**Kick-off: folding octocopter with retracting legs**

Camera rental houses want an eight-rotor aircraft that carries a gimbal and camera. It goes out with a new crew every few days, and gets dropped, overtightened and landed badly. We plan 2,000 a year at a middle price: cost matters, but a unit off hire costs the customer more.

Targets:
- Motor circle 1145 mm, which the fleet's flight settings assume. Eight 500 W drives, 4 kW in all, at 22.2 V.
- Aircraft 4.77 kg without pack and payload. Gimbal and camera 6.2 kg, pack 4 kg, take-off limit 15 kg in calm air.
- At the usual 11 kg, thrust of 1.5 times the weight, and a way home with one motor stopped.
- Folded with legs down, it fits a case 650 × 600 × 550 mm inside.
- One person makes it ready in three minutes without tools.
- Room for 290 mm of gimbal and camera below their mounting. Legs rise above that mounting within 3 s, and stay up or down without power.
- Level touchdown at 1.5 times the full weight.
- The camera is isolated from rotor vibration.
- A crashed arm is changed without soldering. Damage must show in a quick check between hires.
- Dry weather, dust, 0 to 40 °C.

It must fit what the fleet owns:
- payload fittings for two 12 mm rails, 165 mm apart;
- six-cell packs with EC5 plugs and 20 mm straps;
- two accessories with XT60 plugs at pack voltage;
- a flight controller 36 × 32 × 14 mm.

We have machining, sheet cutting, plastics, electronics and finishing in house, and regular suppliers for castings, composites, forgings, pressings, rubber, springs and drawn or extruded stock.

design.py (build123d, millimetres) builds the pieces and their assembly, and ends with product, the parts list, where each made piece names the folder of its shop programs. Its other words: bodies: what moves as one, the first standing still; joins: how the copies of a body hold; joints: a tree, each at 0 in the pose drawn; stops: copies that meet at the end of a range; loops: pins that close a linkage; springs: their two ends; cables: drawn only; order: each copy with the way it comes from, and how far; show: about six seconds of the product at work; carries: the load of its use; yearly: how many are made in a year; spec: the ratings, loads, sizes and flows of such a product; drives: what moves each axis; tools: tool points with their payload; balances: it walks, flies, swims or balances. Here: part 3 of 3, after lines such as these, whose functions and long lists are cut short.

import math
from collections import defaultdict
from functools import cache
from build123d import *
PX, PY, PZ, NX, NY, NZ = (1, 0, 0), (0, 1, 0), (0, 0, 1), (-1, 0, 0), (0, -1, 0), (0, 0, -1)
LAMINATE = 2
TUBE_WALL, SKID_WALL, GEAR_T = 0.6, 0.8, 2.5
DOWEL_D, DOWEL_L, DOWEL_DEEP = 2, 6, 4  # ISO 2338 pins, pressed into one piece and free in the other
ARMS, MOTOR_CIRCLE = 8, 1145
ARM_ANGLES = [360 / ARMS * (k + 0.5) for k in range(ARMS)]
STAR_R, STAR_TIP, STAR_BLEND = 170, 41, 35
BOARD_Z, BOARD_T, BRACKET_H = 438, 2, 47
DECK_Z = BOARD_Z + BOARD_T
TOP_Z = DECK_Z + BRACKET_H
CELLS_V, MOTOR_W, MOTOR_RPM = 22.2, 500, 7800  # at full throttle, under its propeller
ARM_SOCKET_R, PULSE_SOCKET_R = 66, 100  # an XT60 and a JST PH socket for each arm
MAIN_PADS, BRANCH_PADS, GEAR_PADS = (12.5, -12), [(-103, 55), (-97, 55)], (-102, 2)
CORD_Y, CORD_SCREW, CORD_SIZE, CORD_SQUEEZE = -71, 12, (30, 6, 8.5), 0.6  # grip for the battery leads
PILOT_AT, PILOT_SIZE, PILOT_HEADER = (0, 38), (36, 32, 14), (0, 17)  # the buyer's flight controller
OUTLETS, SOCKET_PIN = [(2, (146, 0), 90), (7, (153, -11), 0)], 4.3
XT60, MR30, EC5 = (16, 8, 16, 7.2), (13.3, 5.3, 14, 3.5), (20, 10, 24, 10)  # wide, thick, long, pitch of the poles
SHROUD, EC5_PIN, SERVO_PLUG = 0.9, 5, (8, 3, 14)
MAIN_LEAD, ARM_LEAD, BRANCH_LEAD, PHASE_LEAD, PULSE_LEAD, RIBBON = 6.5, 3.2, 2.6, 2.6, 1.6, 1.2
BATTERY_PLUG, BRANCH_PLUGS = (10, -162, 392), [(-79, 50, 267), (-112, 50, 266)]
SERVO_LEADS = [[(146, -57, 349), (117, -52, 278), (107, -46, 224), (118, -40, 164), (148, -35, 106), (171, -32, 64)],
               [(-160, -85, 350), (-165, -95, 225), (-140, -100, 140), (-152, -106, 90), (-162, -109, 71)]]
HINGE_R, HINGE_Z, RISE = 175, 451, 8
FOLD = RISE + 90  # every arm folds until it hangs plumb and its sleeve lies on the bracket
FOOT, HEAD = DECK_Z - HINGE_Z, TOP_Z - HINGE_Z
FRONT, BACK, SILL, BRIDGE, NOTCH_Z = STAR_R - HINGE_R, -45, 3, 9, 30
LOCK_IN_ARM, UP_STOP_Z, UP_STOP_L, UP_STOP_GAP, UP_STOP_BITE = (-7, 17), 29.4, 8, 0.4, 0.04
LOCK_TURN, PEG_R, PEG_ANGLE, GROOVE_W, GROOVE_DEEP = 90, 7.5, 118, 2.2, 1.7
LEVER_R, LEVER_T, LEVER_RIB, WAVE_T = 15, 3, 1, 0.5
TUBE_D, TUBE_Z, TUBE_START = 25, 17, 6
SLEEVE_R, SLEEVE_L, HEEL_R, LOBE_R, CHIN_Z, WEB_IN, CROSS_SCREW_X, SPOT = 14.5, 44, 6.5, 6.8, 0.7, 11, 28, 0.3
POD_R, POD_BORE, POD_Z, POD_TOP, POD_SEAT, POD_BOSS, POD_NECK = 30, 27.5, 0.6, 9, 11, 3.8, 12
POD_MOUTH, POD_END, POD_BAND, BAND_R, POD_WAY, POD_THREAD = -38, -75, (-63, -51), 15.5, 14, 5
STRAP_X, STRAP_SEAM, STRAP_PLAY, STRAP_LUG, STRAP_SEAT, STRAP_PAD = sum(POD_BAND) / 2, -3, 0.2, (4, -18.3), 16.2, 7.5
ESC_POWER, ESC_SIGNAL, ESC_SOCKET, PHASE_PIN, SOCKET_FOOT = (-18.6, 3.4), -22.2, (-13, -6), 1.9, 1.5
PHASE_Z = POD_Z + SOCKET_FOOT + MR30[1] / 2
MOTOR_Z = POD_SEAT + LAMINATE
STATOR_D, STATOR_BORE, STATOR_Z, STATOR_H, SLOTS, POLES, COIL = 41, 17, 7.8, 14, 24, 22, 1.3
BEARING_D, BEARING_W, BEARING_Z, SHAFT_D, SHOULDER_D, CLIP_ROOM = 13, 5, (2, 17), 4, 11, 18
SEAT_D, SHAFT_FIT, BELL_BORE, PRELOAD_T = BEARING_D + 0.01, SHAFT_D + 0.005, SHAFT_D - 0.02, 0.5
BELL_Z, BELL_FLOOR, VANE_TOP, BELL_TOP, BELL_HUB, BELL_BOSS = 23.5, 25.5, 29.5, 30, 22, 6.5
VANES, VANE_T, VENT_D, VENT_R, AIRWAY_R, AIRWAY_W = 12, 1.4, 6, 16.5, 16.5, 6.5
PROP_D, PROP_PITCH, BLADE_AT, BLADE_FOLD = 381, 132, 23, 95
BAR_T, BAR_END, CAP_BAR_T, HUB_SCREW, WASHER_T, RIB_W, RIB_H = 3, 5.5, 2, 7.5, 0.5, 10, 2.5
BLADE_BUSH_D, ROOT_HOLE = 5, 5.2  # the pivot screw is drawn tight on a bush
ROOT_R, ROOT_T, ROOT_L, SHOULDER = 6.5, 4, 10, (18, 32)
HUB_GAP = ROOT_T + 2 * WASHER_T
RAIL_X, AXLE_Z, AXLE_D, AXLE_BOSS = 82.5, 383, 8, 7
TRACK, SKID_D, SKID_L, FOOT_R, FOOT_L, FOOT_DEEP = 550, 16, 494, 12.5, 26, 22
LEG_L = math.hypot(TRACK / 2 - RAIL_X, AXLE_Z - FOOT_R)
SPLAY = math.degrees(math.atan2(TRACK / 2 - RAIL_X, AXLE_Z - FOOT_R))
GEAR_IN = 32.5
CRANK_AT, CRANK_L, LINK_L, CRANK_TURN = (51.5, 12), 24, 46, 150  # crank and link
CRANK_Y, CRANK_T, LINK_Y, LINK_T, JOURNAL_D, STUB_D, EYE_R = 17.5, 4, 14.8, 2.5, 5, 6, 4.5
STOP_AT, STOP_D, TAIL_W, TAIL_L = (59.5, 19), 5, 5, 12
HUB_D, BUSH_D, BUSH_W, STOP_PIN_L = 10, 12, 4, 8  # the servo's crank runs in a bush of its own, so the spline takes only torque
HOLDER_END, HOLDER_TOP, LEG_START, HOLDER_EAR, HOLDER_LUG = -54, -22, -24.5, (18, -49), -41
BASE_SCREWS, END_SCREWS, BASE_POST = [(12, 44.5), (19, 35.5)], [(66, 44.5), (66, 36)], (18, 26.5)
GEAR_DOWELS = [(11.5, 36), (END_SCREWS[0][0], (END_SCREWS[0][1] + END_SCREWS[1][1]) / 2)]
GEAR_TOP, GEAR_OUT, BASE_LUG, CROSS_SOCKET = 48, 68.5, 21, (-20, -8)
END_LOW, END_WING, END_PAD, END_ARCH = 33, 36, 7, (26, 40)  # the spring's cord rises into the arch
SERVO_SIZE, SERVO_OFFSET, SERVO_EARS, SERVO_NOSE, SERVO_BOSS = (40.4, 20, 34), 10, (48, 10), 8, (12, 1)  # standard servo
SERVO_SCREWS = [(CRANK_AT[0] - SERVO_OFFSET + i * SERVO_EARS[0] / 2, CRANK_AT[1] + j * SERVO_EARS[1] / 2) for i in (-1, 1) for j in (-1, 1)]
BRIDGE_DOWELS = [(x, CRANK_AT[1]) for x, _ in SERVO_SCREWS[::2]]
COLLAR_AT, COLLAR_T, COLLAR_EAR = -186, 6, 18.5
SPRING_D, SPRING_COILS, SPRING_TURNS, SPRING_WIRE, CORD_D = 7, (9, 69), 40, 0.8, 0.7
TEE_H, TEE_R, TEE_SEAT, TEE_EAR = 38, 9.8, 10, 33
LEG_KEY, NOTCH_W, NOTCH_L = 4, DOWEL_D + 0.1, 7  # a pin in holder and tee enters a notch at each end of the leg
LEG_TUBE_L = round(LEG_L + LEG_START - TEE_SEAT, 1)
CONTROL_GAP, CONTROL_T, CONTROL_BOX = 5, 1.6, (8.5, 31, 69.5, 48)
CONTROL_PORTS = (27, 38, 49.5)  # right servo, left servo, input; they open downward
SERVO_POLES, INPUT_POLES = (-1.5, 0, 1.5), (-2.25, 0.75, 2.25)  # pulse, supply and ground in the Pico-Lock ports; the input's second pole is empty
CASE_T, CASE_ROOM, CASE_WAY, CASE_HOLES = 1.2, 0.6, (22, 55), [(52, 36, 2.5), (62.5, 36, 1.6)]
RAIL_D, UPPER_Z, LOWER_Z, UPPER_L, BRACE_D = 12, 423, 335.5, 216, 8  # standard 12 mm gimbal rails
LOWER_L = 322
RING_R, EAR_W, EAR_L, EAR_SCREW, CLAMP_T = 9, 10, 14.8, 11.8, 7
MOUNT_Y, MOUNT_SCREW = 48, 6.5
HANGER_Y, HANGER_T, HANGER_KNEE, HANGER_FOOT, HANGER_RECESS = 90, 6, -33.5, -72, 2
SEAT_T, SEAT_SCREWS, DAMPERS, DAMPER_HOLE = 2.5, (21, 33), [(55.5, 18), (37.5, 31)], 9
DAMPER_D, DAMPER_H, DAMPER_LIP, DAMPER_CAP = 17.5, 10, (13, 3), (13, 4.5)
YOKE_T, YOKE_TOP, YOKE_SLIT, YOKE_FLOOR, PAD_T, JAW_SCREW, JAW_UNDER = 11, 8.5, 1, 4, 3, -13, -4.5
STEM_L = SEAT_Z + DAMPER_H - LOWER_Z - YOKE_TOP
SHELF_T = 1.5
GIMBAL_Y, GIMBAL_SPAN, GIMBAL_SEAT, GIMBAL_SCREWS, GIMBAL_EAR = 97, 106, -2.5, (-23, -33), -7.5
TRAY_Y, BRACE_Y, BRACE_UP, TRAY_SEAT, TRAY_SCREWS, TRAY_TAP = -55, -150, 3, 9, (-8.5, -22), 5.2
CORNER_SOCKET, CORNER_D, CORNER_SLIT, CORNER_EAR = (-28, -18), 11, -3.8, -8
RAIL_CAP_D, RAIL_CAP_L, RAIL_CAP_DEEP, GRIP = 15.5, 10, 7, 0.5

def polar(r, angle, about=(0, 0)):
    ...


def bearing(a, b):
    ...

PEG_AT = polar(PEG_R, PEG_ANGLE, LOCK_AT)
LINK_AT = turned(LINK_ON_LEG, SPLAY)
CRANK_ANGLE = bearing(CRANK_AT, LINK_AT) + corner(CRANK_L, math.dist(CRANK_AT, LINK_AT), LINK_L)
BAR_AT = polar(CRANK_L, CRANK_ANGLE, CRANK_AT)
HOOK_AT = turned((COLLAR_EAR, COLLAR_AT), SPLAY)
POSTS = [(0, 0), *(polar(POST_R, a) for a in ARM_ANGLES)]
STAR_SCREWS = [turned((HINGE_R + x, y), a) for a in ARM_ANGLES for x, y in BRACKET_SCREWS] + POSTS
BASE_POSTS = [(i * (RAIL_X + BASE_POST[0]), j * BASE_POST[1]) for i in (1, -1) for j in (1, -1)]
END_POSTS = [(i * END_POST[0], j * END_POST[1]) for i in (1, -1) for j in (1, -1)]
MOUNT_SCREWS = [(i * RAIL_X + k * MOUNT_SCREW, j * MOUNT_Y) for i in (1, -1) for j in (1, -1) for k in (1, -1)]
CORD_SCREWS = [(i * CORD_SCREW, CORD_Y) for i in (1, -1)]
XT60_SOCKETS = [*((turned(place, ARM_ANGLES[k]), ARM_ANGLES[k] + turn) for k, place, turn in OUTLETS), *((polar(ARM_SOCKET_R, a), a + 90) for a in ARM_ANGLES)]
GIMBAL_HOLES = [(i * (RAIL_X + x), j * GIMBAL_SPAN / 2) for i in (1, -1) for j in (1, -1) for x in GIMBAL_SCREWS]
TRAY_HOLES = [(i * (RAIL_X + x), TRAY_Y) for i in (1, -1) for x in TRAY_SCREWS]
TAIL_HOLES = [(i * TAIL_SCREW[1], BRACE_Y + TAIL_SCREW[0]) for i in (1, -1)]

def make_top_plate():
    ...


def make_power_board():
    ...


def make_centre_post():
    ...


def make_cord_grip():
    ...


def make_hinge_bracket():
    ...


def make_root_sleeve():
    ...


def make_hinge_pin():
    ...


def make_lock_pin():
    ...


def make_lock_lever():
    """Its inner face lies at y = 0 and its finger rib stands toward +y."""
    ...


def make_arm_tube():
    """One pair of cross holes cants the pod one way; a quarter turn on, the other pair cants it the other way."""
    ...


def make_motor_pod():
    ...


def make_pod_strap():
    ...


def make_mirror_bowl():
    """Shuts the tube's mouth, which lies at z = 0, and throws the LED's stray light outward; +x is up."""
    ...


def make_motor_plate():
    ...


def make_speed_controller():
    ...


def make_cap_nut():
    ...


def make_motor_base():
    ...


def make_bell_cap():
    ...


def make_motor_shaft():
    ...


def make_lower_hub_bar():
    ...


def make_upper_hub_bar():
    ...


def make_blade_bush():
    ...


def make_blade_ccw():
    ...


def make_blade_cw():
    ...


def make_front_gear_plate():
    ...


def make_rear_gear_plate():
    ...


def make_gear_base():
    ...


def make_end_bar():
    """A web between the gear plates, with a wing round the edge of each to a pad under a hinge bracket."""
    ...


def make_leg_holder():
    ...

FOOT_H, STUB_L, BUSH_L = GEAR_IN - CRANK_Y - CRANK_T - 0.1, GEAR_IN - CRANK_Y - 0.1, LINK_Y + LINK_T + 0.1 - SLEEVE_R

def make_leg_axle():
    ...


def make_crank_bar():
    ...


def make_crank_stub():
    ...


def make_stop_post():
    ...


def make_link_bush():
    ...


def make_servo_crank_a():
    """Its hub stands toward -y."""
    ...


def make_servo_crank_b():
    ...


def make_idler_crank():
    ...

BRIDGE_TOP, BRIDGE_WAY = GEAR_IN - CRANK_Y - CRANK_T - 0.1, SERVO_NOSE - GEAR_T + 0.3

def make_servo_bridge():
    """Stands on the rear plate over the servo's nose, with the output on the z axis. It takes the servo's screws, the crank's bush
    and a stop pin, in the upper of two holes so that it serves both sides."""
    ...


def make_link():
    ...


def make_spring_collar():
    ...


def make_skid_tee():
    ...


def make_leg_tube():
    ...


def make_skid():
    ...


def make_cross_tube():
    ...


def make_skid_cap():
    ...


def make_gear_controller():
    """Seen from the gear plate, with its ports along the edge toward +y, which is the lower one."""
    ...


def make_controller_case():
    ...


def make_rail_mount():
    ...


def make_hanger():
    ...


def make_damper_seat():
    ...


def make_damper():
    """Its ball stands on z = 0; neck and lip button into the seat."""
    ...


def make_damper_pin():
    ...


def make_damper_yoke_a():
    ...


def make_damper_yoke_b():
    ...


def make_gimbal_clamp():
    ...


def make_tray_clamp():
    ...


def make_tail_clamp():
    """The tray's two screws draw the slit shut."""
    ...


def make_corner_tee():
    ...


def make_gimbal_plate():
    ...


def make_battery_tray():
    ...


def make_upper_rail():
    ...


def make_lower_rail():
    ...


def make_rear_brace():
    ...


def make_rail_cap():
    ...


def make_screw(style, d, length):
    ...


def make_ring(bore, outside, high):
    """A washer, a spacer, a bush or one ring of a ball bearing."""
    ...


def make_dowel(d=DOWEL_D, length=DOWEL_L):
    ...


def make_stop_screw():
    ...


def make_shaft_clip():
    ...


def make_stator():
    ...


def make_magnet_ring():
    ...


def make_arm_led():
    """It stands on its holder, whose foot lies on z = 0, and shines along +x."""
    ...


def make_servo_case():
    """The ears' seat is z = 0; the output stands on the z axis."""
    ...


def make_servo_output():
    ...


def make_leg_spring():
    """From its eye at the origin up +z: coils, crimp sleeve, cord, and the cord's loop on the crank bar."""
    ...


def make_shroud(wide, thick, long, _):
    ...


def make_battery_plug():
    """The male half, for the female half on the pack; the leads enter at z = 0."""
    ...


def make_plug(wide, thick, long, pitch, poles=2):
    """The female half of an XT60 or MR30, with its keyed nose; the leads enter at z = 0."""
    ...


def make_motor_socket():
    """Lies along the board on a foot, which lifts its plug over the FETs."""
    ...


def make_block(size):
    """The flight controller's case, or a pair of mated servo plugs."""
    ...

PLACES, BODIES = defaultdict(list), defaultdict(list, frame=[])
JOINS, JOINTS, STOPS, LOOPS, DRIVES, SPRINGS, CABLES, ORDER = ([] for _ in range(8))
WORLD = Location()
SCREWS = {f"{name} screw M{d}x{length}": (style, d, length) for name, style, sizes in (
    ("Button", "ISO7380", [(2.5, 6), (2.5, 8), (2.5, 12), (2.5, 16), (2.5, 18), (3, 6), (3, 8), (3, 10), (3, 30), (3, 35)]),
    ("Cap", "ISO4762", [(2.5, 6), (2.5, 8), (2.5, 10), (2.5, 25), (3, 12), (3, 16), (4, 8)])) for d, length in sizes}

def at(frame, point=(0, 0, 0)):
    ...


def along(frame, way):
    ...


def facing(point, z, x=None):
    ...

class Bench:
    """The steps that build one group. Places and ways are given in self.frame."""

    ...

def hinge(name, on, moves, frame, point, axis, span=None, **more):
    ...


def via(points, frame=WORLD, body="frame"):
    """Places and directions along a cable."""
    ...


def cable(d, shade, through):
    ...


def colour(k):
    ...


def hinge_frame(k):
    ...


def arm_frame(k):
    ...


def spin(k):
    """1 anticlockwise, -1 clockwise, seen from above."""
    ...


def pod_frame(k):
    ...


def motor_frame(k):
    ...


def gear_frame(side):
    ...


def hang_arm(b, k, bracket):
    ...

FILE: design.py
def fit_propeller(b, k):
    n, rotor = k + 1, f"rotor {k + 1}"
    hub = Bench(f"propeller {n}", motor_frame(k) * Rot(0, 0, 90) * Pos(0, 0, BELL_TOP), rotor)
    hub.put("Lower hub bar")
    ends, top = (1, -1), BAR_T + HUB_GAP + CAP_BAR_T
    hub.each("Blade bush", [Pos(i * BLADE_AT, 0, BAR_T) for i in ends], PZ, 5)
    washers = hub.each("Blade wave washer", [Pos(i * BLADE_AT, 0, BAR_T) for i in ends], PZ, 7)
    blades = [hub.put("Blade CCW" if spin(k) > 0 else "Blade CW", Pos(i * BLADE_AT, 0, BAR_T + HUB_GAP / 2) * Rot(0, 0, 90 + i * (BLADE_FOLD - 90)),
                      PZ, 15, f"blade {n}{tag}") for i, tag in zip(ends, "ab")]
    hub.each("Blade washer", [Pos(i * BLADE_AT, 0, BAR_T + WASHER_T + ROOT_T) for i in ends], PZ, 5)
    bar = hub.put("Upper hub bar", Pos(0, 0, BAR_T), PZ, 10)
    hub.screw("Button screw M3x10", [(i * BLADE_AT, 0, top) for i in ends], PZ)
    b.frame = hub.frame
    b.take(hub, PZ, 15)
    b.screw("Cap screw M3x16", [(0, j * HUB_SCREW, top) for j in ends], PZ, rotor)
    for i, tag, blade, washer in zip(ends, "ab", blades, washers):
        name = f"blade {n}{tag}"
        hinge(name, rotor, name, hub.frame, (i * BLADE_AT, 0, BAR_T), (0, 0, -i), [0, 2 * BLADE_FOLD], holds_by=[washer, blade])
        STOPS.extend({"joint": name, "at": end, "between": [blade, bar]} for end in (0, 2 * BLADE_FOLD))


def build_retract(side):
    """side is 1 on the right and -1 on the left, where the same pieces stand turned about; the servo is at the rear on both."""
    tag = "right" if side > 0 else "left"
    leg, crank, link = (f"{tag} {name}" for name in ("leg", "crank", "link"))
    fore, aft, face = (0, side, 0), (0, -side, 0), GEAR_IN + GEAR_T

    def on(point, y):
        return point[0], side * y, point[1]

    def flat(point, y, angle=0):
        return Pos(on(point, y)) * Rot(0, -angle, 0)

    def dowelled(piece, place, pins):
        """A piece with its pins."""
        g = Bench(f"{tag} {piece.lower()}", b.frame)
        name = g.put(piece, place)
        for point, j in pins:
            out = (0, j * side, 0)
            JOINS.append([g.put("Gear dowel", facing(on(point, j * (GEAR_IN - DOWEL_DEEP)), out), out, DOWEL_L), name, "press"])
        return g, name

    b = Bench(f"{tag} retract", gear_frame(side))
    g, base = dowelled("Gear base", WORLD, [(GEAR_DOWELS[0], j) for j in (1, -1)])
    b.take(g)
    b.put("Rear gear plate", flat((0, 0), -face + GEAR_T / 2), aft, 10)
    b.take(dowelled("End bar", WORLD, [(GEAR_DOWELS[1], j) for j in (1, -1)])[0], fore, 90)
    b.screw("Button screw M2.5x8", [on(p, -face) for p in BASE_SCREWS + END_SCREWS], aft)
    g, bridge = dowelled("Servo bridge", facing(on(CRANK_AT, -GEAR_IN), fore, PX), [(p, -1) for p in BRIDGE_DOWELS])
    JOINS.extend([g.put(piece, facing(on(p, BRIDGE_TOP - BUSH_W - GEAR_IN), fore), fore, 6), bridge, "press"] for piece, p in (("Crank bush", CRANK_AT), ("Stop pin", STOP_AT)))
    b.take(g, fore, 70)
    arm_way = polar(1, CRANK_ANGLE)
    case = b.copy("Servo case", facing(on(CRANK_AT, -face), fore, PX))
    output = b.copy("Servo output", facing(on(CRANK_AT, -face), fore, (arm_way[0], 0, arm_way[1])), crank)
    b.step([case, output], aft, 20)
    b.each("Washer M3", [facing(on(p, -face - 2.5), aft) for p in SERVO_SCREWS], aft, 30)
    b.screw("Cap screw M3x12", [on(p, -face - 3) for p in SERVO_SCREWS], aft)
    b.put("Leg axle", facing(on((0, 0), -GEAR_IN), fore), fore, 10)
    b.screw("Cap screw M4x8", [on((0, 0), -face)], aft)

    g = Bench(f"{tag} linkage", b.frame, leg)
    holder = g.put("Leg holder", hip := flat((0, 0), 0, SPLAY))
    JOINS.append([g.put("Leg key", hip * facing((-SLEEVE_R, 0, LEG_START - LEG_KEY), PX), along(hip, NX), DOWEL_L + 1), holder, "press"])
    for j in (-1, 1):
        out = (0, j * side, 0)
        g.put("Link bush", facing(on(LINK_AT, j * SLEEVE_R), out), out, 6)
        g.put("Link", flat(BAR_AT, j * (LINK_Y + LINK_T / 2), bearing(BAR_AT, LINK_AT)), out, 8, link if j < 0 else f"{link} twin")
        g.screw("Button screw M3x8", [on(LINK_AT, j * (SLEEVE_R + BUSH_L))], out)
        if j < 0:
            g.put("Crank bar", facing(on(BAR_AT, -CRANK_Y), fore), fore, 10, crank)
            spring = g.put("Leg spring", flat(HOOK_AT, 0, bearing(HOOK_AT, BAR_AT) - 90), fore, 40, leg)
    arm = g.put("Servo crank " + ("A" if side > 0 else "B"), flat(CRANK_AT, -CRANK_Y - CRANK_T / 2, CRANK_ANGLE), aft, 6, crank)
    g.screw("Button screw M3x10", [on(BAR_AT, -CRANK_Y - CRANK_T)], aft, crank)
    b.take(g, fore, 70)
    JOINS.append([arm, output, "press"])
    idler = b.put("Idler crank", flat(CRANK_AT, CRANK_Y + CRANK_T / 2, CRANK_ANGLE), fore, 12, crank)
    b.screw("Button screw M3x10", [on(BAR_AT, CRANK_Y + CRANK_T)], fore, crank)

    g = Bench(f"{tag} front", b.frame)
    g.put("Front gear plate", flat((0, 0), face - GEAR_T / 2))
    g.put("Crank stub", facing(on(CRANK_AT, GEAR_IN), aft), aft, 5)
    g.screw("Cap screw M4x8", [on(CRANK_AT, face)], fore)
    post = g.put("Stop post", facing(on(STOP_AT, GEAR_IN), aft), aft, 5)
    g.screw("Cap screw M2.5x8", [on(STOP_AT, face)], fore)
    b.take(g, fore, 20)
    b.screw("Cap screw M4x8", [on((0, 0), face)], fore)
    upper = [BASE_SCREWS[0], END_SCREWS[0]]
    b.screw("Button screw M2.5x8", [on(p, face) for p in [BASE_SCREWS[1], END_SCREWS[1], *upper * (side > 0)]], fore)
    if side < 0:
        b.each("Board spacer", [facing(on(p, face), fore) for p in upper], fore, 6)
        back = face + CONTROL_GAP + CONTROL_T
        for piece in ("Gear controller", "Controller case"):
            b.put(piece, facing(on((0, 0), back), aft, PX), fore, 8)
        b.screw("Button screw M2.5x16", [on(p, back + CASE_T) for p in upper], fore)

    hinge(crank, "frame", crank, b.frame, on(CRANK_AT, 0), PY, [0, CRANK_TURN])
    hinge(leg, "frame", leg, b.frame, (0, 0, 0), NY)
    for body, y in ((link, -1), (f"{link} twin", 1)):
        hinge(body, crank, body, b.frame, on(BAR_AT, y * (LINK_Y + LINK_T / 2)), PY)
        LOOPS.append({"between": [body, leg], "at": at(b.frame, on(LINK_AT, y * (LINK_Y + LINK_T / 2))), "axis": along(b.frame, PY)})
    STOPS.extend({"joint": crank, "at": end, "between": [idler, post]} for end in (0, CRANK_TURN))
    DRIVES.append({"joint": crank, "by": [case, output], "rated": 1.2, "peak": 2.5, "speed": 100})
    SPRINGS.append({"copy": spring, "from": [leg, at(b.frame, on(HOOK_AT, 0))], "to": [crank, at(b.frame, on(BAR_AT, 0))]})
    return b, base, holder

def fit_leg(b, side, holder):
    tag = "right" if side > 0 else "left"
    g = Bench(f"{tag} leg complete", gear_frame(side) * Rot(0, -SPLAY, 0), f"{tag} leg")
    foot = g.put("Skid tee", Pos(0, 0, -LEG_L))
    JOINS.append([g.put("Leg key", facing((0, -SLEEVE_R, TEE_SEAT + LEG_KEY - LEG_L), PY), NY, DOWEL_L + 1), foot, "press"])
    skid = g.put("Skid", facing((0, -SKID_L / 2, -LEG_L), PY), PY, SKID_L / 2 + 20)
    for j in (1, -1):
        JOINS.append([g.put("Skid cap", facing((0, j * (SKID_L / 2 - FOOT_DEEP), -LEG_L), (0, j, 0)), (0, j, 0), 25), skid, "press"])
    shank = g.put("Leg tube", Pos(0, 0, LEG_START - LEG_TUBE_L), PZ, 32)
    g.screw("Cap screw M2.5x10", [(-HOLDER_EAR[0], EAR_W / 2, TEE_EAR - LEG_L)], PY)
    collar = g.put("Spring collar", Pos(0, 0, COLLAR_AT), PZ, -COLLAR_AT)
    g.screw("Cap screw M2.5x10", [(-COLLAR_EAR, EAR_W / 2, COLLAR_AT)], PY)
    b.frame = g.frame
    b.take(g, NZ, 40)
    b.screw("Cap screw M2.5x10", [(HOLDER_EAR[0], EAR_W / 2, HOLDER_EAR[1]), (COLLAR_EAR, EAR_W / 2, COLLAR_AT)], PY, g.body)
    JOINS.extend([[skid, foot, "glue"], *([part, shank, "clamp"] for part in (foot, collar, holder))])


def on_rail(side, y, z):
    return Pos(side * RAIL_X, y, z) * Rot(0, 0, 90 - 90 * side)


def clamp_on(b, piece, frame, rail, way, travel, seat, screw_way, screw="Cap screw M2.5x10"):
    """Slides a slit clamp along its rail and draws it shut."""
    before, b.frame = b.frame, WORLD
    name = b.put(piece, frame, way, travel)
    b.frame = frame
    b.screw(screw, [seat], screw_way)
    b.frame = before
    JOINS.append([name, rail, "clamp"])
    return name


def cap_rail(b, rail, side, length, z):
    for j in (1, -1):
        JOINS.append([b.put("Rail cap", facing((side * RAIL_X, j * (length / 2 - RAIL_CAP_DEEP), z), (0, j, 0)), (0, j, 0), 10), rail, "press"])


def build_carrier():
    b, rails = Bench("carrier"), {}
    for side in (1, -1):
        g = Bench(f"lower rail {side:+}")
        rail = rails[side] = g.put("Lower rail", facing((side * RAIL_X, -LOWER_L / 2, LOWER_Z), PY))
        yokes = {j: "Damper yoke " + ("A" if j * side > 0 else "B") for j in (1, -1)}
        for piece, y, under in (("Gimbal clamp", GIMBAL_Y - GIMBAL_SPAN / 2, GIMBAL_EAR), (yokes[1], HANGER_Y, JAW_UNDER), ("Gimbal clamp", GIMBAL_Y + GIMBAL_SPAN / 2, GIMBAL_EAR),
                                ("Tray clamp", TRAY_Y, JAW_UNDER), (yokes[-1], -HANGER_Y, JAW_UNDER)):
            clamp_on(g, piece, on_rail(side, y, LOWER_Z), rail, PY if y > 0 else NY, LOWER_L / 2 - abs(y) + 10, (JAW_SCREW, 0, under), NZ)
        b.take(g, PZ, 20)
        if side > 0:
            b.put("Gimbal plate", Pos(0, GIMBAL_Y, LOWER_Z + GIMBAL_SEAT - SHELF_T), NZ, 10)
        b.screw("Cap screw M2.5x6", [(x, GIMBAL_Y + y, LOWER_Z + GIMBAL_SEAT - SHELF_T) for x, y in GIMBAL_HOLES if x * side > 0], NZ)
    g = Bench("tail")
    brace = g.put("Rear brace", facing((-RAIL_X - CORNER_SOCKET[1], BRACE_Y, LOWER_Z + BRACE_UP), PX))
    JOINS.append([g.put("Tail clamp", Pos(0, BRACE_Y, LOWER_Z + BRACE_UP) * Rot(0, 0, 90), PX, RAIL_X), brace, "clamp"])
    tees = {side: g.put("Corner tee", on_rail(side, BRACE_Y, LOWER_Z), (side, 0, 0), 20) for side in rails}
    b.take(g, NY, 30)
    for side, tee in tees.items():
        b.screw("Cap screw M2.5x10", [(side * (RAIL_X + JAW_SCREW), BRACE_Y, LOWER_Z + CORNER_EAR)], NZ)
        JOINS.extend([[tee, brace, "glue"], [tee, rails[side], "clamp"]])
        cap_rail(b, rails[side], side, LOWER_L, LOWER_Z)
    b.put("Battery tray", Pos(0, 0, LOWER_Z + TRAY_SEAT), PZ, 10)
    for screw, holes in (("Button screw M2.5x6", TRAY_HOLES), ("Button screw M2.5x12", TAIL_HOLES)):
        b.screw(screw, [(x, y, LOWER_Z + TRAY_SEAT + SHELF_T) for x, y in holes], PZ)
    return b


def build_hanger(side, j):
    g = Bench(f"hanger {side:+}{j:+}", on_rail(side, j * HANGER_Y, UPPER_Z))
    hanger, out = g.put("Hanger"), side * j
    seat = g.put("Damper seat", Pos(0, 0, HANGER_FOOT - SEAT_T / 2) * Rot(90 - 90 * out, 0, 0), NZ, 6)
    g.screw("Button screw M2.5x8", [(x, 0, HANGER_FOOT - SEAT_T) for x in SEAT_SCREWS], NZ)
    JOINS.extend([name, seat, "snap"] for name in g.each("Damper", [Pos(x, out * y, HANGER_FOOT) for x, y in DAMPERS], PZ, 10))
    g.each("Damper pin", [Pos(x, out * y, HANGER_FOOT + DAMPER_H - STEM_L) for x, y in DAMPERS], PZ, 20)
    return g, hanger


POLES_OF = ((1, "#c81e1e"), (-1, "black"))
SIDE_BY_SIDE = (-RIBBON, 0, RIBBON)


def wire_arm(k):
    """Supply and pulse leads leave their plugs in a slack loop, and pass between hinge pin and lock pin and either side of both cross screws."""
    arm, root = f"arm {k + 1}", hinge_frame(k)
    pad, top, way_z, gap = ARM_SOCKET_R - HINGE_R, FOOT + 1.5 * XT60[2], 3.6, (-4, 6.5)
    for j, shade in POLES_OF:
        y = j * 7
        cable(ARM_LEAD, shade, [
            *via([((pad, j * XT60[3] / 2, top), PZ), ((pad + 12, j * 6, top + 12), PX), ((pad + 24, y, top), NZ), ((pad + 24, y, FOOT + 16), NZ),
                  ((pad + 36, y, FOOT + 4), PX), ((gap[0], j * 4.5, gap[1]), (1, 0, 0.3))], root),
            *via([((14, j * 4.5, TUBE_Z - 5), PX), ((CROSS_SCREW_X + 10, j * 4.5, TUBE_Z - 5), PX)], arm_frame(k), arm),
            *via([((STRAP_X, j * 3.6, way_z - 1), PX), ((POD_MOUTH - 4, j * 3.4, way_z), PX), ((-28, j * 3.4, way_z), PX), ((ESC_POWER[0], j * ESC_POWER[1], POD_Z + ARM_LEAD / 2), PX)], pod_frame(k), arm)])
    pad = PULSE_SOCKET_R - HINGE_R
    cable(PULSE_LEAD, "#7a4a28", [
        *via([((pad, 0, FOOT + 6), PZ), ((pad + 10, 0, 22), PX), ((pad + 20, 0, 10), NZ), ((pad + 33, 0, -3), PX), ((gap[0], 0, gap[1]), (1, 0, 0.3))], root),
        *via([((10, 0, TUBE_Z - 5), (1, 0, 0.2)), ((CROSS_SCREW_X, 3.5, TUBE_Z), PX), ((CROSS_SCREW_X + 40, 0, TUBE_Z + 2), PX)], arm_frame(k), arm),
        *via([((STRAP_X, 2.8, way_z + 2), PX), ((POD_MOUTH - 5, 0, way_z + 1.6), PX), ((POD_MOUTH + 6, 0, way_z + 1.6), PX), ((ESC_SIGNAL, 0, POD_Z + 0.5), (1, 0, -1.2))], pod_frame(k), arm)])
    # The phase leads lie in a slack loop from their plug to the airway, so that the motor can be lifted and unplugged
    for j in (-1, 0, 1):
        x, y, slot = ESC_SOCKET[0] + 1.5 * MR30[2], ESC_SOCKET[1] - j * MR30[3], 90 + 16 * j
        cable(PHASE_LEAD, "black", via([
            ((x, y, PHASE_Z), PX), ((x + 12.5 + 3 * j, 5, PHASE_Z), PY), ((*polar(AIRWAY_R + 2.5 + 2 * j, slot - 27), 6.3), (*polar(1, slot + 85), 0.45)),
            ((*polar(AIRWAY_R, slot), MOTOR_Z), (*polar(0.15, slot + 90), 1)), ((*polar(AIRWAY_R, slot + 1), MOTOR_Z + STATOR_Z - COIL - 0.3), PZ)], pod_frame(k), arm))


def wire_supply(b):
    """The battery lead over the rear edge, the accessory lead beside the left rail, and the flight controller's ribbon."""
    battery = facing(BATTERY_PLUG, (0, -0.45, -1), PX)
    first, second = facing(BRANCH_PLUGS[0], (0.7, 0, -0.7), PY), facing(BRANCH_PLUGS[1], NX, PY)
    b.put("Battery plug", battery * Rot(0, 0, 180), NY, 30)
    b.each("XT60 plug", [first, second], NZ, 30)
    (x, y), grip, low = MAIN_PADS, MAIN_LEAD / 2 + 0.2, DECK_Z + (MAIN_LEAD - CORD_SQUEEZE) / 2
    for (j, shade), pad in zip(POLES_OF, BRANCH_PADS):
        cable(MAIN_LEAD, shade, [*via([((j * x, y, DECK_Z), PZ), ((j * 9, y - 3 * MAIN_LEAD, DECK_Z + 3 * MAIN_LEAD), NY), ((j * grip, CORD_Y, low), NY), ((j * grip, -112, low), NY)]),
                                 *via([((j * EC5[3] / 2, 0, -25), PZ), ((j * EC5[3] / 2, 0, 0), PZ)], battery)])
        side = BRANCH_PLUGS[0][1] - j * XT60[3] / 2
        cable(BRANCH_LEAD, shade, [*via([((*pad, BOARD_Z), NZ), ((-99 - j, side, 335), NZ), ((-94 - j, side, 295), (0.3, 0, -1))]),
                                   *via([((-j * XT60[3] / 2, -1.4, 0), PZ)], first)])
        cable(BRANCH_LEAD, shade, [*via([((-j * XT60[3] / 2, 1.4, 0), NZ)], first), *via([((-j * XT60[3] / 2, 0, 0), PZ)], second)])
    top = DECK_Z + PILOT_SIZE[2]
    cable(RIBBON, "#b8b8b8", via([((*PILOT_HEADER, DECK_Z + 8), PZ), ((0, PILOT_HEADER[1] + 9, top + 10), PY), ((0, PILOT_HEADER[1] + 18, top), NZ)]))


def ribbon(points, first=SIDE_BY_SIDE, last=SIDE_BY_SIDE):
    """A three-wire lead: orange pulse, red supply, brown ground. Each point also gives the way across it; at its ends the wires part to their poles."""
    for shade, start, middle, end in zip(("#e8702a", "#d8341e", "#7a4a28"), first, SIDE_BY_SIDE, last):
        offsets = [start, *[middle] * (len(points) - 2), end]
        cable(RIBBON, shade, via([(Vector(p) + Vector(across) * offset, way) for (p, way, across), offset in zip(points, offsets)]))


def wire_gear(b):
    """Each servo's lead hangs down to its plug; an extension runs back up along it and under the board. The three leads
    come down inside the left rail, and turn up into the controller's ports from below."""
    run, edge, port_y = BOARD_Z - 3.4, AXLE_Z + CONTROL_BOX[1], GEAR_IN + GEAR_T + CONTROL_GAP - 1
    ports = []
    for n, x in enumerate(CONTROL_PORTS):
        inside, low, y = 15 + 4 * n - RAIL_X, edge - 6 - 4 * n, port_y - 1
        ports.append([((inside, y - 8, run), PY, NX), ((inside, y, run - 8), NZ, NX), ((inside, y, low + 6), NZ, NX), ((inside - 6, y, low), NX, PZ),
                      ((6 - RAIL_X - x, port_y, low), NX, PZ), ((-RAIL_X - x, port_y, low + 5), PZ, PX), ((-RAIL_X - x, port_y, edge + 1), PZ, PX)])
    for side, port, hang in zip((1, -1), ports, SERVO_LEADS):
        out = Vector(side, 0, 0)
        outlet = Vector(side * (RAIL_X + CRANK_AT[0] - SERVO_OFFSET + SERVO_SIZE[0] / 2), -GEAR_IN - 22, AXLE_Z + CRANK_AT[1])
        bend = outlet + out * 8 - Vector(0, 0, 10)
        down = [(Vector(p), Vector(c) - Vector(a), PY) for a, p, c in zip([bend, *hang], hang, [*hang[1:], hang[-1]])]
        b.put("Servo plug", facing(hang[-1], down[-1][1], PY), NZ, 20)
        ribbon([(outlet, out, PY), (bend, NZ, PY), *down])
        way, beside = down[-1][1].normalized(), out * RIBBON * 1.3  # the extension
        end, aside = Vector(hang[-1]) + way * SERVO_PLUG[2], way.cross(Vector(PY)) * side * 4
        x = port[0][0][0]
        home = [((x + side * 12, -39, run), -out, PY), ((x, -27, run), PY, out)]
        if side > 0:
            home += [((x, -16, run), PY, PZ), ((x, -5, run), PY, NX)]  # a half twist
        ribbon([(end, way, PY), (end + way * 4 + aside, aside, PY), (end + aside * 2, -way, PY), *((p + beside, -w, PY) for p, w, _ in reversed(down[:-1])),
                (bend + beside, PZ, PY), ((bend.X - side * 2, -50, run - 16), PZ, PY), ((bend.X - side * 16, -42, run), -out, PY), *home, *port], last=SERVO_POLES)
    # The input lead has a half twist before it passes under the other two
    (x, pitch), under = GEAR_PADS, run - 1.8
    ribbon([((x, 0, BOARD_Z), NZ, NY), ((x + 5, 0, under), PX, NY), ((x + 18, 0, run), PX, PZ), ((ports[2][0][0][0] - 12, 0, under), PX, PY), *ports[2]],
           (-pitch, 0, pitch), INPUT_POLES)


def build_aircraft():
    b = Bench("aircraft")
    board = b.put("Power board", Pos(0, 0, BOARD_Z))
    for place, angle in XT60_SOCKETS[:len(OUTLETS)]:
        JOINS.append([b.put("XT60 socket", facing((*place, BOARD_Z), NZ, (*polar(1, angle + 180), 0)), NZ, 10), board, "solder"])
    sockets = b.each("Arm socket", [Rot(0, 0, a) * facing((ARM_SOCKET_R, 0, DECK_Z), PZ, NY) for a in ARM_ANGLES], PZ, 10)
    JOINS.extend([name, board, "solder"] for name in sockets)
    b.put("Cord grip", Pos(0, CORD_Y, DECK_Z), PZ, 10)
    b.screw("Button screw M2.5x8", [(x, y, BOARD_Z) for x, y in CORD_SCREWS], NZ)
    brackets = []
    for k in range(ARMS):
        g = Bench(f"bracket {k + 1}", hinge_frame(k))
        brackets.append(g.put(f"{colour(k)} hinge bracket"))
        JOINS.append([g.put("Lever peg", facing((PEG_AT[0], STAR_TIP / 2 - DOWEL_DEEP, PEG_AT[1]), PY), PY, 6), brackets[k], "press"])
        g.put("Stop screw", facing((FRONT + UP_STOP_GAP + UP_STOP_BITE - UP_STOP_L, 0, UP_STOP_Z), NX), NX, UP_STOP_L + 2)
        b.take(g, PZ, 10)
    b.each("Centre post", [Pos(x, y, DECK_Z) for x, y in POSTS], PZ, 10)
    b.screw("Button screw M2.5x6", [(*p, BOARD_Z) for p in STAR_SCREWS if all(math.dist(p, q) > 1 for q in END_POSTS)], NZ)

    gear, holders = Bench("landing gear"), {}
    for side in (1, -1):
        unit, base, holders[side] = build_retract(side)
        gear.take(unit, NX, 20)
        if side > 0:
            brace = gear.put("Cross tube", facing((-RAIL_X - CROSS_SOCKET[1], 0, UPPER_Z), PX), NX, 20)
        JOINS.append([brace, base, "glue"])
    rails = {side: gear.put("Upper rail", facing((side * RAIL_X, -UPPER_L / 2, UPPER_Z), PY), PY, UPPER_L) for side in (1, -1)}
    for side, j in CORNERS:
        clamp_on(gear, "Rail mount", on_rail(side, j * MOUNT_Y, UPPER_Z), rails[side], (0, j, 0), UPPER_L / 2, (EAR_W / 2, 0, -EAR_SCREW), PX)
    b.take(gear, NZ, 30)
    b.screw("Cap screw M2.5x25", [(x, y, AXLE_Z + END_WING) for x, y in END_POSTS], NZ)
    b.screw("Button screw M3x8", [(x, y, DECK_Z) for x, y in BASE_POSTS], PZ)
    b.screw("Button screw M2.5x6", [(x, y, DECK_Z) for x, y in MOUNT_SCREWS], PZ)
    for side, j in CORNERS:
        g, hanger = build_hanger(side, j)
        b.take(g, (0, j, 0), 25)
        b.screw("Cap screw M2.5x10", [(side * (RAIL_X + EAR_W / 2), j * HANGER_Y, UPPER_Z + EAR_SCREW)], (side, 0, 0))
        JOINS.append([hanger, rails[side], "clamp"])
    for side, rail in rails.items():
        cap_rail(b, rail, side, UPPER_L, UPPER_Z)
    b.take(build_carrier(), NZ, 40)
    b.screw("Button screw M3x8", [(side * (RAIL_X + x), j * (HANGER_Y + y), LOWER_Z + YOKE_TOP - PAD_T) for side, j in CORNERS for x, y in DAMPERS], NZ)
    for side, holder in holders.items():
        fit_leg(b, side, holder)
    for k in range(ARMS):
        hang_arm(b, k, brackets[k])
        JOINS.append([b.put("Arm plug", facing((ARM_SOCKET_R - HINGE_R, 0, FOOT + XT60[2] / 2), PZ, NY), PZ, 10), sockets[k], "press"])  # held by its sprung contacts
        wire_arm(k)
    b.frame = WORLD
    JOINS.append([b.put("Flight controller", Pos(*PILOT_AT, DECK_Z), PZ, 60), board, "glue"])  # double-sided foam tape
    wire_supply(b)
    wire_gear(b)
    b.put("Top plate", Pos(0, 0, TOP_Z), PZ, 120)
    b.screw("Button screw M2.5x6", [(x, y, TOP_Z + LAMINATE) for x, y in STAR_SCREWS], PZ)
    for k in range(ARMS):
        fit_propeller(b, k)
    ORDER.extend(b.steps)


CORNERS = [(side, j) for side in (1, -1) for j in (1, -1)]
build_aircraft()


def copies(piece, shape):
    return [place * shape for place in PLACES[piece]]


def screws(piece):
    return copies(piece, make_screw(*SCREWS[piece]))


if __name__ == "__main__":
    bracket, sleeve, lever, pod = make_hinge_bracket(), make_root_sleeve(), make_lock_lever(), make_motor_pod()
    strap = make_pod_strap()
    assembly = Compound(children=[
        *copies("Power board", make_power_board()),  # Power board
        *copies("XT60 socket", make_plug(*XT60)),  # XT60 socket
        *copies("Arm socket", make_plug(*XT60)),  # Arm socket
        *copies("Cord grip", make_cord_grip()),  # Cord grip
        *copies("Grey hinge bracket", bracket),  # Grey hinge bracket
        *copies("Lever peg", make_dowel()),  # Lever peg
        *copies("Stop screw", make_stop_screw()),  # Stop screw
        *copies("Red hinge bracket", bracket),  # Red hinge bracket
        *copies("Centre post", make_centre_post()),  # Centre post
        *copies("Gear base", make_gear_base()),  # Gear base
        *copies("Rear gear plate", make_rear_gear_plate()),  # Rear gear plate
        *copies("End bar", make_end_bar()),  # End bar
        *copies("Servo case", make_servo_case()),  # Servo case
        *copies("Servo output", make_servo_output()),  # Servo output
        *copies("Gear dowel", make_dowel()),  # Gear dowel
        *copies("Servo bridge", make_servo_bridge()),  # Servo bridge
        *copies("Crank bush", make_ring(HUB_D, BUSH_D, BUSH_W)),  # Crank bush
        *copies("Stop pin", make_dowel(STOP_D, STOP_PIN_L)),  # Stop pin
        *copies("Washer M3", make_ring(3.2, 7, 0.5)),  # Washer M3
        *copies("Leg axle", make_leg_axle()),  # Leg axle
        *copies("Leg holder", make_leg_holder()),  # Leg holder
        *copies("Link bush", make_link_bush()),  # Link bush
        *copies("Link", make_link()),  # Link
        *copies("Crank bar", make_crank_bar()),  # Crank bar
        *copies("Leg spring", make_leg_spring()),  # Leg spring
        *copies("Leg key", make_dowel()),  # Leg key
        *copies("Servo crank A", make_servo_crank_a()),  # Servo crank A
        *copies("Servo crank B", make_servo_crank_b()),  # Servo crank B
        *copies("Idler crank", make_idler_crank()),  # Idler crank
        *copies("Front gear plate", make_front_gear_plate()),  # Front gear plate
        *copies("Crank stub", make_crank_stub()),  # Crank stub
        *copies("Stop post", make_stop_post()),  # Stop post
        *copies("Cross tube", make_cross_tube()),  # Cross tube
        *copies("Board spacer", make_ring(2.7, 5, CONTROL_GAP)),  # Board spacer
        *copies("Gear controller", make_gear_controller()),  # Gear controller
        *copies("Controller case", make_controller_case()),  # Controller case
        *copies("Upper rail", make_upper_rail()),  # Upper rail
        *copies("Rail mount", make_rail_mount()),  # Rail mount
        *copies("Hanger", make_hanger()),  # Hanger
        *copies("Damper seat", make_damper_seat()),  # Damper seat
        *copies("Damper", make_damper()),  # Damper
        *copies("Damper pin", make_damper_pin()),  # Damper pin
        *copies("Rail cap", make_rail_cap()),  # Rail cap
        *copies("Lower rail", make_lower_rail()),  # Lower rail
        *copies("Gimbal clamp", make_gimbal_clamp()),  # Gimbal clamp
        *copies("Damper yoke A", make_damper_yoke_a()),  # Damper yoke A
        *copies("Tray clamp", make_tray_clamp()),  # Tray clamp
        *copies("Damper yoke B", make_damper_yoke_b()),  # Damper yoke B
        *copies("Gimbal plate", make_gimbal_plate()),  # Gimbal plate
        *copies("Rear brace", make_rear_brace()),  # Rear brace
        *copies("Tail clamp", make_tail_clamp()),  # Tail clamp
        *copies("Corner tee", make_corner_tee()),  # Corner tee
        *copies("Battery tray", make_battery_tray()),  # Battery tray
        *copies("Skid tee", make_skid_tee()),  # Skid tee
        *copies("Skid", make_skid()),  # Skid
        *copies("Skid cap", make_skid_cap()),  # Skid cap
        *copies("Leg tube", make_leg_tube()),  # Leg tube
        *copies("Spring collar", make_spring_collar()),  # Spring collar
        *copies("Grey root sleeve", sleeve),  # Grey root sleeve
        *copies("Arm tube", make_arm_tube()),  # Arm tube
        *copies("Mirror bowl", make_mirror_bowl()),  # Mirror bowl
        *copies("Grey motor pod", pod),  # Grey motor pod
        *copies("Grey pod strap", strap),  # Grey pod strap
        *copies("Speed controller", make_speed_controller()),  # Speed controller
        *copies("Arm LED", make_arm_led()),  # Arm LED
        *copies("Motor socket", make_motor_socket()),  # Motor socket
        *copies("Motor plug", make_shroud(*MR30)),  # Motor plug
        *copies("Motor base", make_motor_base()),  # Motor base
        *copies("Bearing wave washer", make_ring(10.2, 12.8, PRELOAD_T)),  # Bearing wave washer
        *copies("Bearing outer ring", make_ring(7, BEARING_D, BEARING_W)),  # Bearing outer ring
        *copies("Bearing inner ring", make_ring(SHAFT_D, 6.9, BEARING_W)),  # Bearing inner ring
        *copies("Stator", make_stator()),  # Stator
        *copies("Magnet ring", make_magnet_ring()),  # Magnet ring
        *copies("Bell cap", make_bell_cap()),  # Bell cap
        *copies("Motor shaft", make_motor_shaft()),  # Motor shaft
        *copies("Shaft clip", make_shaft_clip()),  # Shaft clip
        *copies("Motor plate", make_motor_plate()),  # Motor plate
        *copies("Cap nut", make_cap_nut()),  # Cap nut
        *copies("Hinge washer", make_ring(5.3, 10, 1)),  # Hinge washer
        *copies("Hinge pin", make_hinge_pin()),  # Hinge pin
        *copies("Lock pin", make_lock_pin()),  # Lock pin
        *copies("Wave washer", make_ring(6.4, 12, WAVE_T)),  # Wave washer
        *copies("Grey lock lever", lever),  # Grey lock lever
        *copies("Arm plug", make_shroud(*XT60)),  # Arm plug
        *copies("Red root sleeve", sleeve),  # Red root sleeve
        *copies("Red motor pod", pod),  # Red motor pod
        *copies("Red pod strap", strap),  # Red pod strap
        *copies("Red lock lever", lever),  # Red lock lever
        *copies("Flight controller", make_block(PILOT_SIZE)),  # Flight controller
        *copies("Battery plug", make_battery_plug()),  # Battery plug
        *copies("XT60 plug", make_plug(*XT60)),  # XT60 plug
        *copies("Servo plug", make_block(SERVO_PLUG)),  # Servo plug
        *copies("Top plate", make_top_plate()),  # Top plate
        *copies("Lower hub bar", make_lower_hub_bar()),  # Lower hub bar
        *copies("Blade bush", make_blade_bush()),  # Blade bush
        *copies("Blade wave washer", make_ring(ROOT_HOLE, 9, WASHER_T)),  # Blade wave washer
        *copies("Blade CW", make_blade_cw()),  # Blade CW
        *copies("Blade washer", make_ring(ROOT_HOLE, 9, WASHER_T)),  # Blade washer
        *copies("Upper hub bar", make_upper_hub_bar()),  # Upper hub bar
        *copies("Blade CCW", make_blade_ccw()),  # Blade CCW
        *screws("Button screw M2.5x8"),  # Button screw M2.5x8
        *screws("Button screw M2.5x6"),  # Button screw M2.5x6
        *screws("Cap screw M3x12"),  # Cap screw M3x12
        *screws("Cap screw M2.5x25"),  # Cap screw M2.5x25
        *screws("Cap screw M4x8"),  # Cap screw M4x8
        *screws("Button screw M3x8"),  # Button screw M3x8
        *screws("Button screw M3x10"),  # Button screw M3x10
        *screws("Button screw M3x6"),  # Button screw M3x6
        *screws("Cap screw M2.5x8"),  # Cap screw M2.5x8
        *screws("Button screw M2.5x16"),  # Button screw M2.5x16
        *screws("Button screw M2.5x12"),  # Button screw M2.5x12
        *screws("Cap screw M2.5x10"),  # Cap screw M2.5x10
        *screws("Cap screw M2.5x6"),  # Cap screw M2.5x6
        *screws("Button screw M3x30"),  # Button screw M3x30
        *screws("Button screw M3x35"),  # Button screw M3x35
        *screws("Button screw M2.5x18"),  # Button screw M2.5x18
        *screws("Cap screw M3x16"),  # Cap screw M3x16
    ])


def rotors(angle):
    return {f"rotor {k + 1}": angle for k in range(ARMS)}


def blades(angle):
    return {f"blade {k + 1}{tag}": angle for k in range(ARMS) for tag in "ab"}


def cranks(angle):
    return {f"{tag} crank": angle for tag in ("right", "left")}


BLACK, RED, GREY, CARBON = "black anodised", "#c8283c", "#c4c6c8", "#2c2c2e plastic"  # cracks show on the light grey
ALUMINIUM, DIE_CAST, STAINLESS, LAID_UP = "aluminium 6061-T6", "aluminium A380", "stainless steel 303", "phenolic laminate"
MADE = [
    (LAID_UP, CARBON, ["Top plate", "Motor plate"]),
    ("aluminium 7075-T6", "#2c2c2e anodised", ["Front gear plate", "Rear gear plate", "Arm tube", "Leg tube", "Skid", "Cross tube", "Upper rail", "Lower rail", "Rear brace"]),
    (ALUMINIUM, BLACK, ["Centre post", "Cap nut", "Motor base", "Bell cap", "Lower hub bar", "Gear base", "End bar", "Servo bridge", "Idler crank", "Link",
                        "Servo crank A", "Servo crank B", "Damper seat", "Damper pin", "Gimbal plate", "Battery tray"]),
    (DIE_CAST, f"{GREY} paint", ["Leg holder", "Spring collar", "Skid tee", "Controller case", "Rail mount", "Hanger", "Damper yoke A", "Damper yoke B",
                               "Gimbal clamp", "Tray clamp", "Tail clamp", "Corner tee"]),
    (ALUMINIUM, "#e2603c anodised", ["Upper hub bar"]),
    ("alloy steel 42CrMo4", "nickel", ["Lock pin", "Crank bar"]),
    ("bolt steel 23MnB4", "nickel", ["Hinge pin"]),
    ("ABS", "chrome", ["Mirror bowl"]),
    (STAINLESS, "stainless steel", ["Leg axle", "Crank stub", "Stop post", "Blade bush"]),
    ("stainless steel 420", "stainless steel", ["Motor shaft"]),
    ("acetal (POM)", "black plastic", ["Cord grip"]),
    ("phosphor bronze", "bronze", ["Link bush"]),
    ("PA6-GF30", f"{GREY} plastic", ["Blade CW", "Blade CCW"]),
    ("rubber NR", "black rubber", ["Skid cap", "Rail cap", "Damper"]),
    ("FR4", "black plastic", ["Power board", "Gear controller"]),
    ("FR4", "white plastic", ["Speed controller"]),
]
MOTOR = "frameless brushless outrunner motor 4114, 400 rpm/V, 22.2 V 500 W"
SERVO = "standard metal-gear retract servo 6 V 2.5 N m"
SPRING_STRIP = {"material": "stainless spring steel 301", "finish": "stainless steel", "grams": 0.1}
product = {
    "name": "Folding octocopter 1145 with retracting legs",
    "yearly": 2000,
    "pieces": {
        **{name: {"folder": name.lower().replace(" ", "_"), "material": material, "finish": finish} for material, finish, names in MADE for name in names},
        **{f"{shade} {name}": {"folder": name.replace(" ", "_"), "material": material, "finish": f"{tint} {coat}"} for shade, tint in (("Grey", GREY), ("Red", RED))
           for material, coat, names in ((DIE_CAST, "paint", ["hinge bracket", "root sleeve", "motor pod", "pod strap"]), (ALUMINIUM, "anodised", ["lock lever"])) for name in names},
        **{name: {"bought": f"{style} M{d}x{length}", "finish": "blackened steel" if style == "ISO4762" and d < 4 else "stainless steel"} for name, (style, d, length) in SCREWS.items()},
        "Washer M3": {"bought": "ISO7089 M3"},
        "Hinge washer": {"bought": "NYLON M5", "finish": "black plastic"},
        "Wave washer": {"bought": "wave spring washer 6.4 x 12 x 0.2, 1.3 high when free, 50 N when fitted", **SPRING_STRIP},
        "Blade wave washer": {"bought": "wave spring washer 5.2 x 9 x 0.15, 1.1 high when free, 30 N when fitted", **SPRING_STRIP},
        "Bearing wave washer": {"bought": "wave spring washer for a 624 bearing, 10.2 x 12.8 x 0.15, 1.2 high when free, 15 N when fitted", **SPRING_STRIP},
        **{name: {"bought": f"ISO2338 {DOWEL_D}x{DOWEL_L}"} for name in ("Lever peg", "Gear dowel", "Leg key")},
        "Stop pin": {"bought": f"ISO2338 {STOP_D}x{STOP_PIN_L}"},
        "Stop screw": {"bought": f"ISO4026 M4x{UP_STOP_L}", "finish": "blackened steel"},
        "Shaft clip": {"bought": "DIN6799 3.2"},
        "Bearing outer ring": {"bought": "BEARING 624"},
        "Bearing inner ring": {"bought": "BEARING 624"},
        "Blade washer": {"bought": "PTFE washer 5.2 x 9 x 0.5", "material": "PTFE", "finish": "black plastic", "grams": 0.06},
        "Crank bush": {"bought": "plain polymer sleeve bearing 10 x 12 x 4", "material": "PA6-GF30", "finish": "grey plastic", "grams": 0.2},
        "Board spacer": {"bought": "nylon spacer 2.7 x 5 x 5", "material": "PA6", "finish": "black plastic", "grams": 0.1},
        "Stator": {"bought": MOTOR, "finish": "copper", "grams": 80},
        "Magnet ring": {"bought": MOTOR, "finish": "#5c5c60 paint", "grams": 40},
        "Arm LED": {"bought": "piranha LED 7.6 mm on a right-angle holder, 3 V 20 mA", "finish": "clear", "grams": 0.4},
        "Servo case": {"bought": SERVO, "finish": "#38383a plastic", "grams": 58},
        "Servo output": {"bought": SERVO, "finish": "brass", "grams": 2},
        "Leg spring": {"bought": f"tension spring 0.8 x 7 x 52, {SPRING_TURNS} coils, with crimped steel cord", "material": "stainless spring steel 301", "finish": "stainless steel", "grams": 4},
        "XT60 socket": {"bought": "XT60 board socket 60 A", "finish": "#f0c020 plastic", "grams": 4},
        "Arm socket": {"bought": "XT60 upright board socket 60 A, black", "finish": "black plastic", "grams": 4},
        "Arm plug": {"bought": "XT60 shrouded cable plug 60 A, black", "finish": "black plastic", "grams": 4},
        "XT60 plug": {"bought": "XT60 cable plug 60 A", "finish": "#f0c020 plastic", "grams": 4},
        "Battery plug": {"bought": "EC5 battery plug, male half with 5 mm pins, 120 A", "finish": "#f0c020 plastic", "grams": 8},
        "Motor socket": {"bought": "MR30 three-pole right-angle board socket 30 A", "finish": "black plastic", "grams": 1.5},
        "Motor plug": {"bought": "MR30 three-pole shrouded cable plug 30 A", "finish": "black plastic", "grams": 1.2},
        "Servo plug": {"bought": "keyed three-pole servo plug and socket 3 A", "finish": "black plastic", "grams": 1},
        "Flight controller": {"bought": "flight controller with gyroscopes and barometer, 6S supply 2 W, on foam tape", "finish": "black plastic", "grams": 25},
    },
    # Every screw goes in with medium thread lock
    "bodies": BODIES, "joins": JOINS, "joints": JOINTS, "stops": STOPS, "loops": LOOPS, "springs": SPRINGS, "drives": DRIVES, "order": ORDER,

    # 22.2 V: the buyer's six-cell pack, through the 120 A plug and 8 AWG leads to the power board (260 A). Hover at 15 kg takes 110 A,
    #   and full throttle 180 A for seconds. Pulling the plug is the only stop, and the drives and the two XT60 sockets have no fuse.
    #   Fuses on the board guard the thin leads: accessory lead 15 A, gear controller 3 A, flight controller 1 A.
    # Each motor, 22.5 A at most: three phase leads and a 30 A plug from its speed controller, which has 14 AWG leads and a pulse lead through the arm.
    #   The controller makes its own 12 V and 5 V, watches the pack's voltage, and lights the arm's LED from the pack through a resistor.
    # 6 V, 5 A: the gear controller's converter, fed with pack voltage and pulse through its input lead; each servo has a three-wire lead from it.
    # The flight controller takes pack voltage (0.1 A) and gives the nine pulses through one twelve-wire ribbon.
    "cables": CABLES,
    "balances": True,
    "tools": [{"on": "Gimbal plate-1", "at": [0, GIMBAL_Y, LOWER_Z + GIMBAL_SEAT - SHELF_T], "payload_kg": 6.2}],
    "carries": [{"on": ["Gimbal plate-1"], "newtons": 60}, {"on": ["Battery tray-1"], "newtons": 40}],
    "show": [
        {"move": {**blades(BLADE_FOLD), **rotors(90)}, "seconds": 0.8},
        {"move": {**rotors(1170), **cranks(CRANK_TURN)}, "seconds": 1.6, "steady": True},
        {"move": {**rotors(2160), **cranks(0)}, "seconds": 1.5, "steady": True},
        {"move": {**blades(0), **{f"lock {k + 1}": LOCK_TURN for k in range(ARMS)}}, "seconds": 0.8},
        {"move": {f"fold {k + 1}": FOLD for k in range(ARMS)}, "seconds": 1.5},
    ],
    "spec": {"grams": 4770, "volts": CELLS_V, "watts": ARMS * MOTOR_W},
}
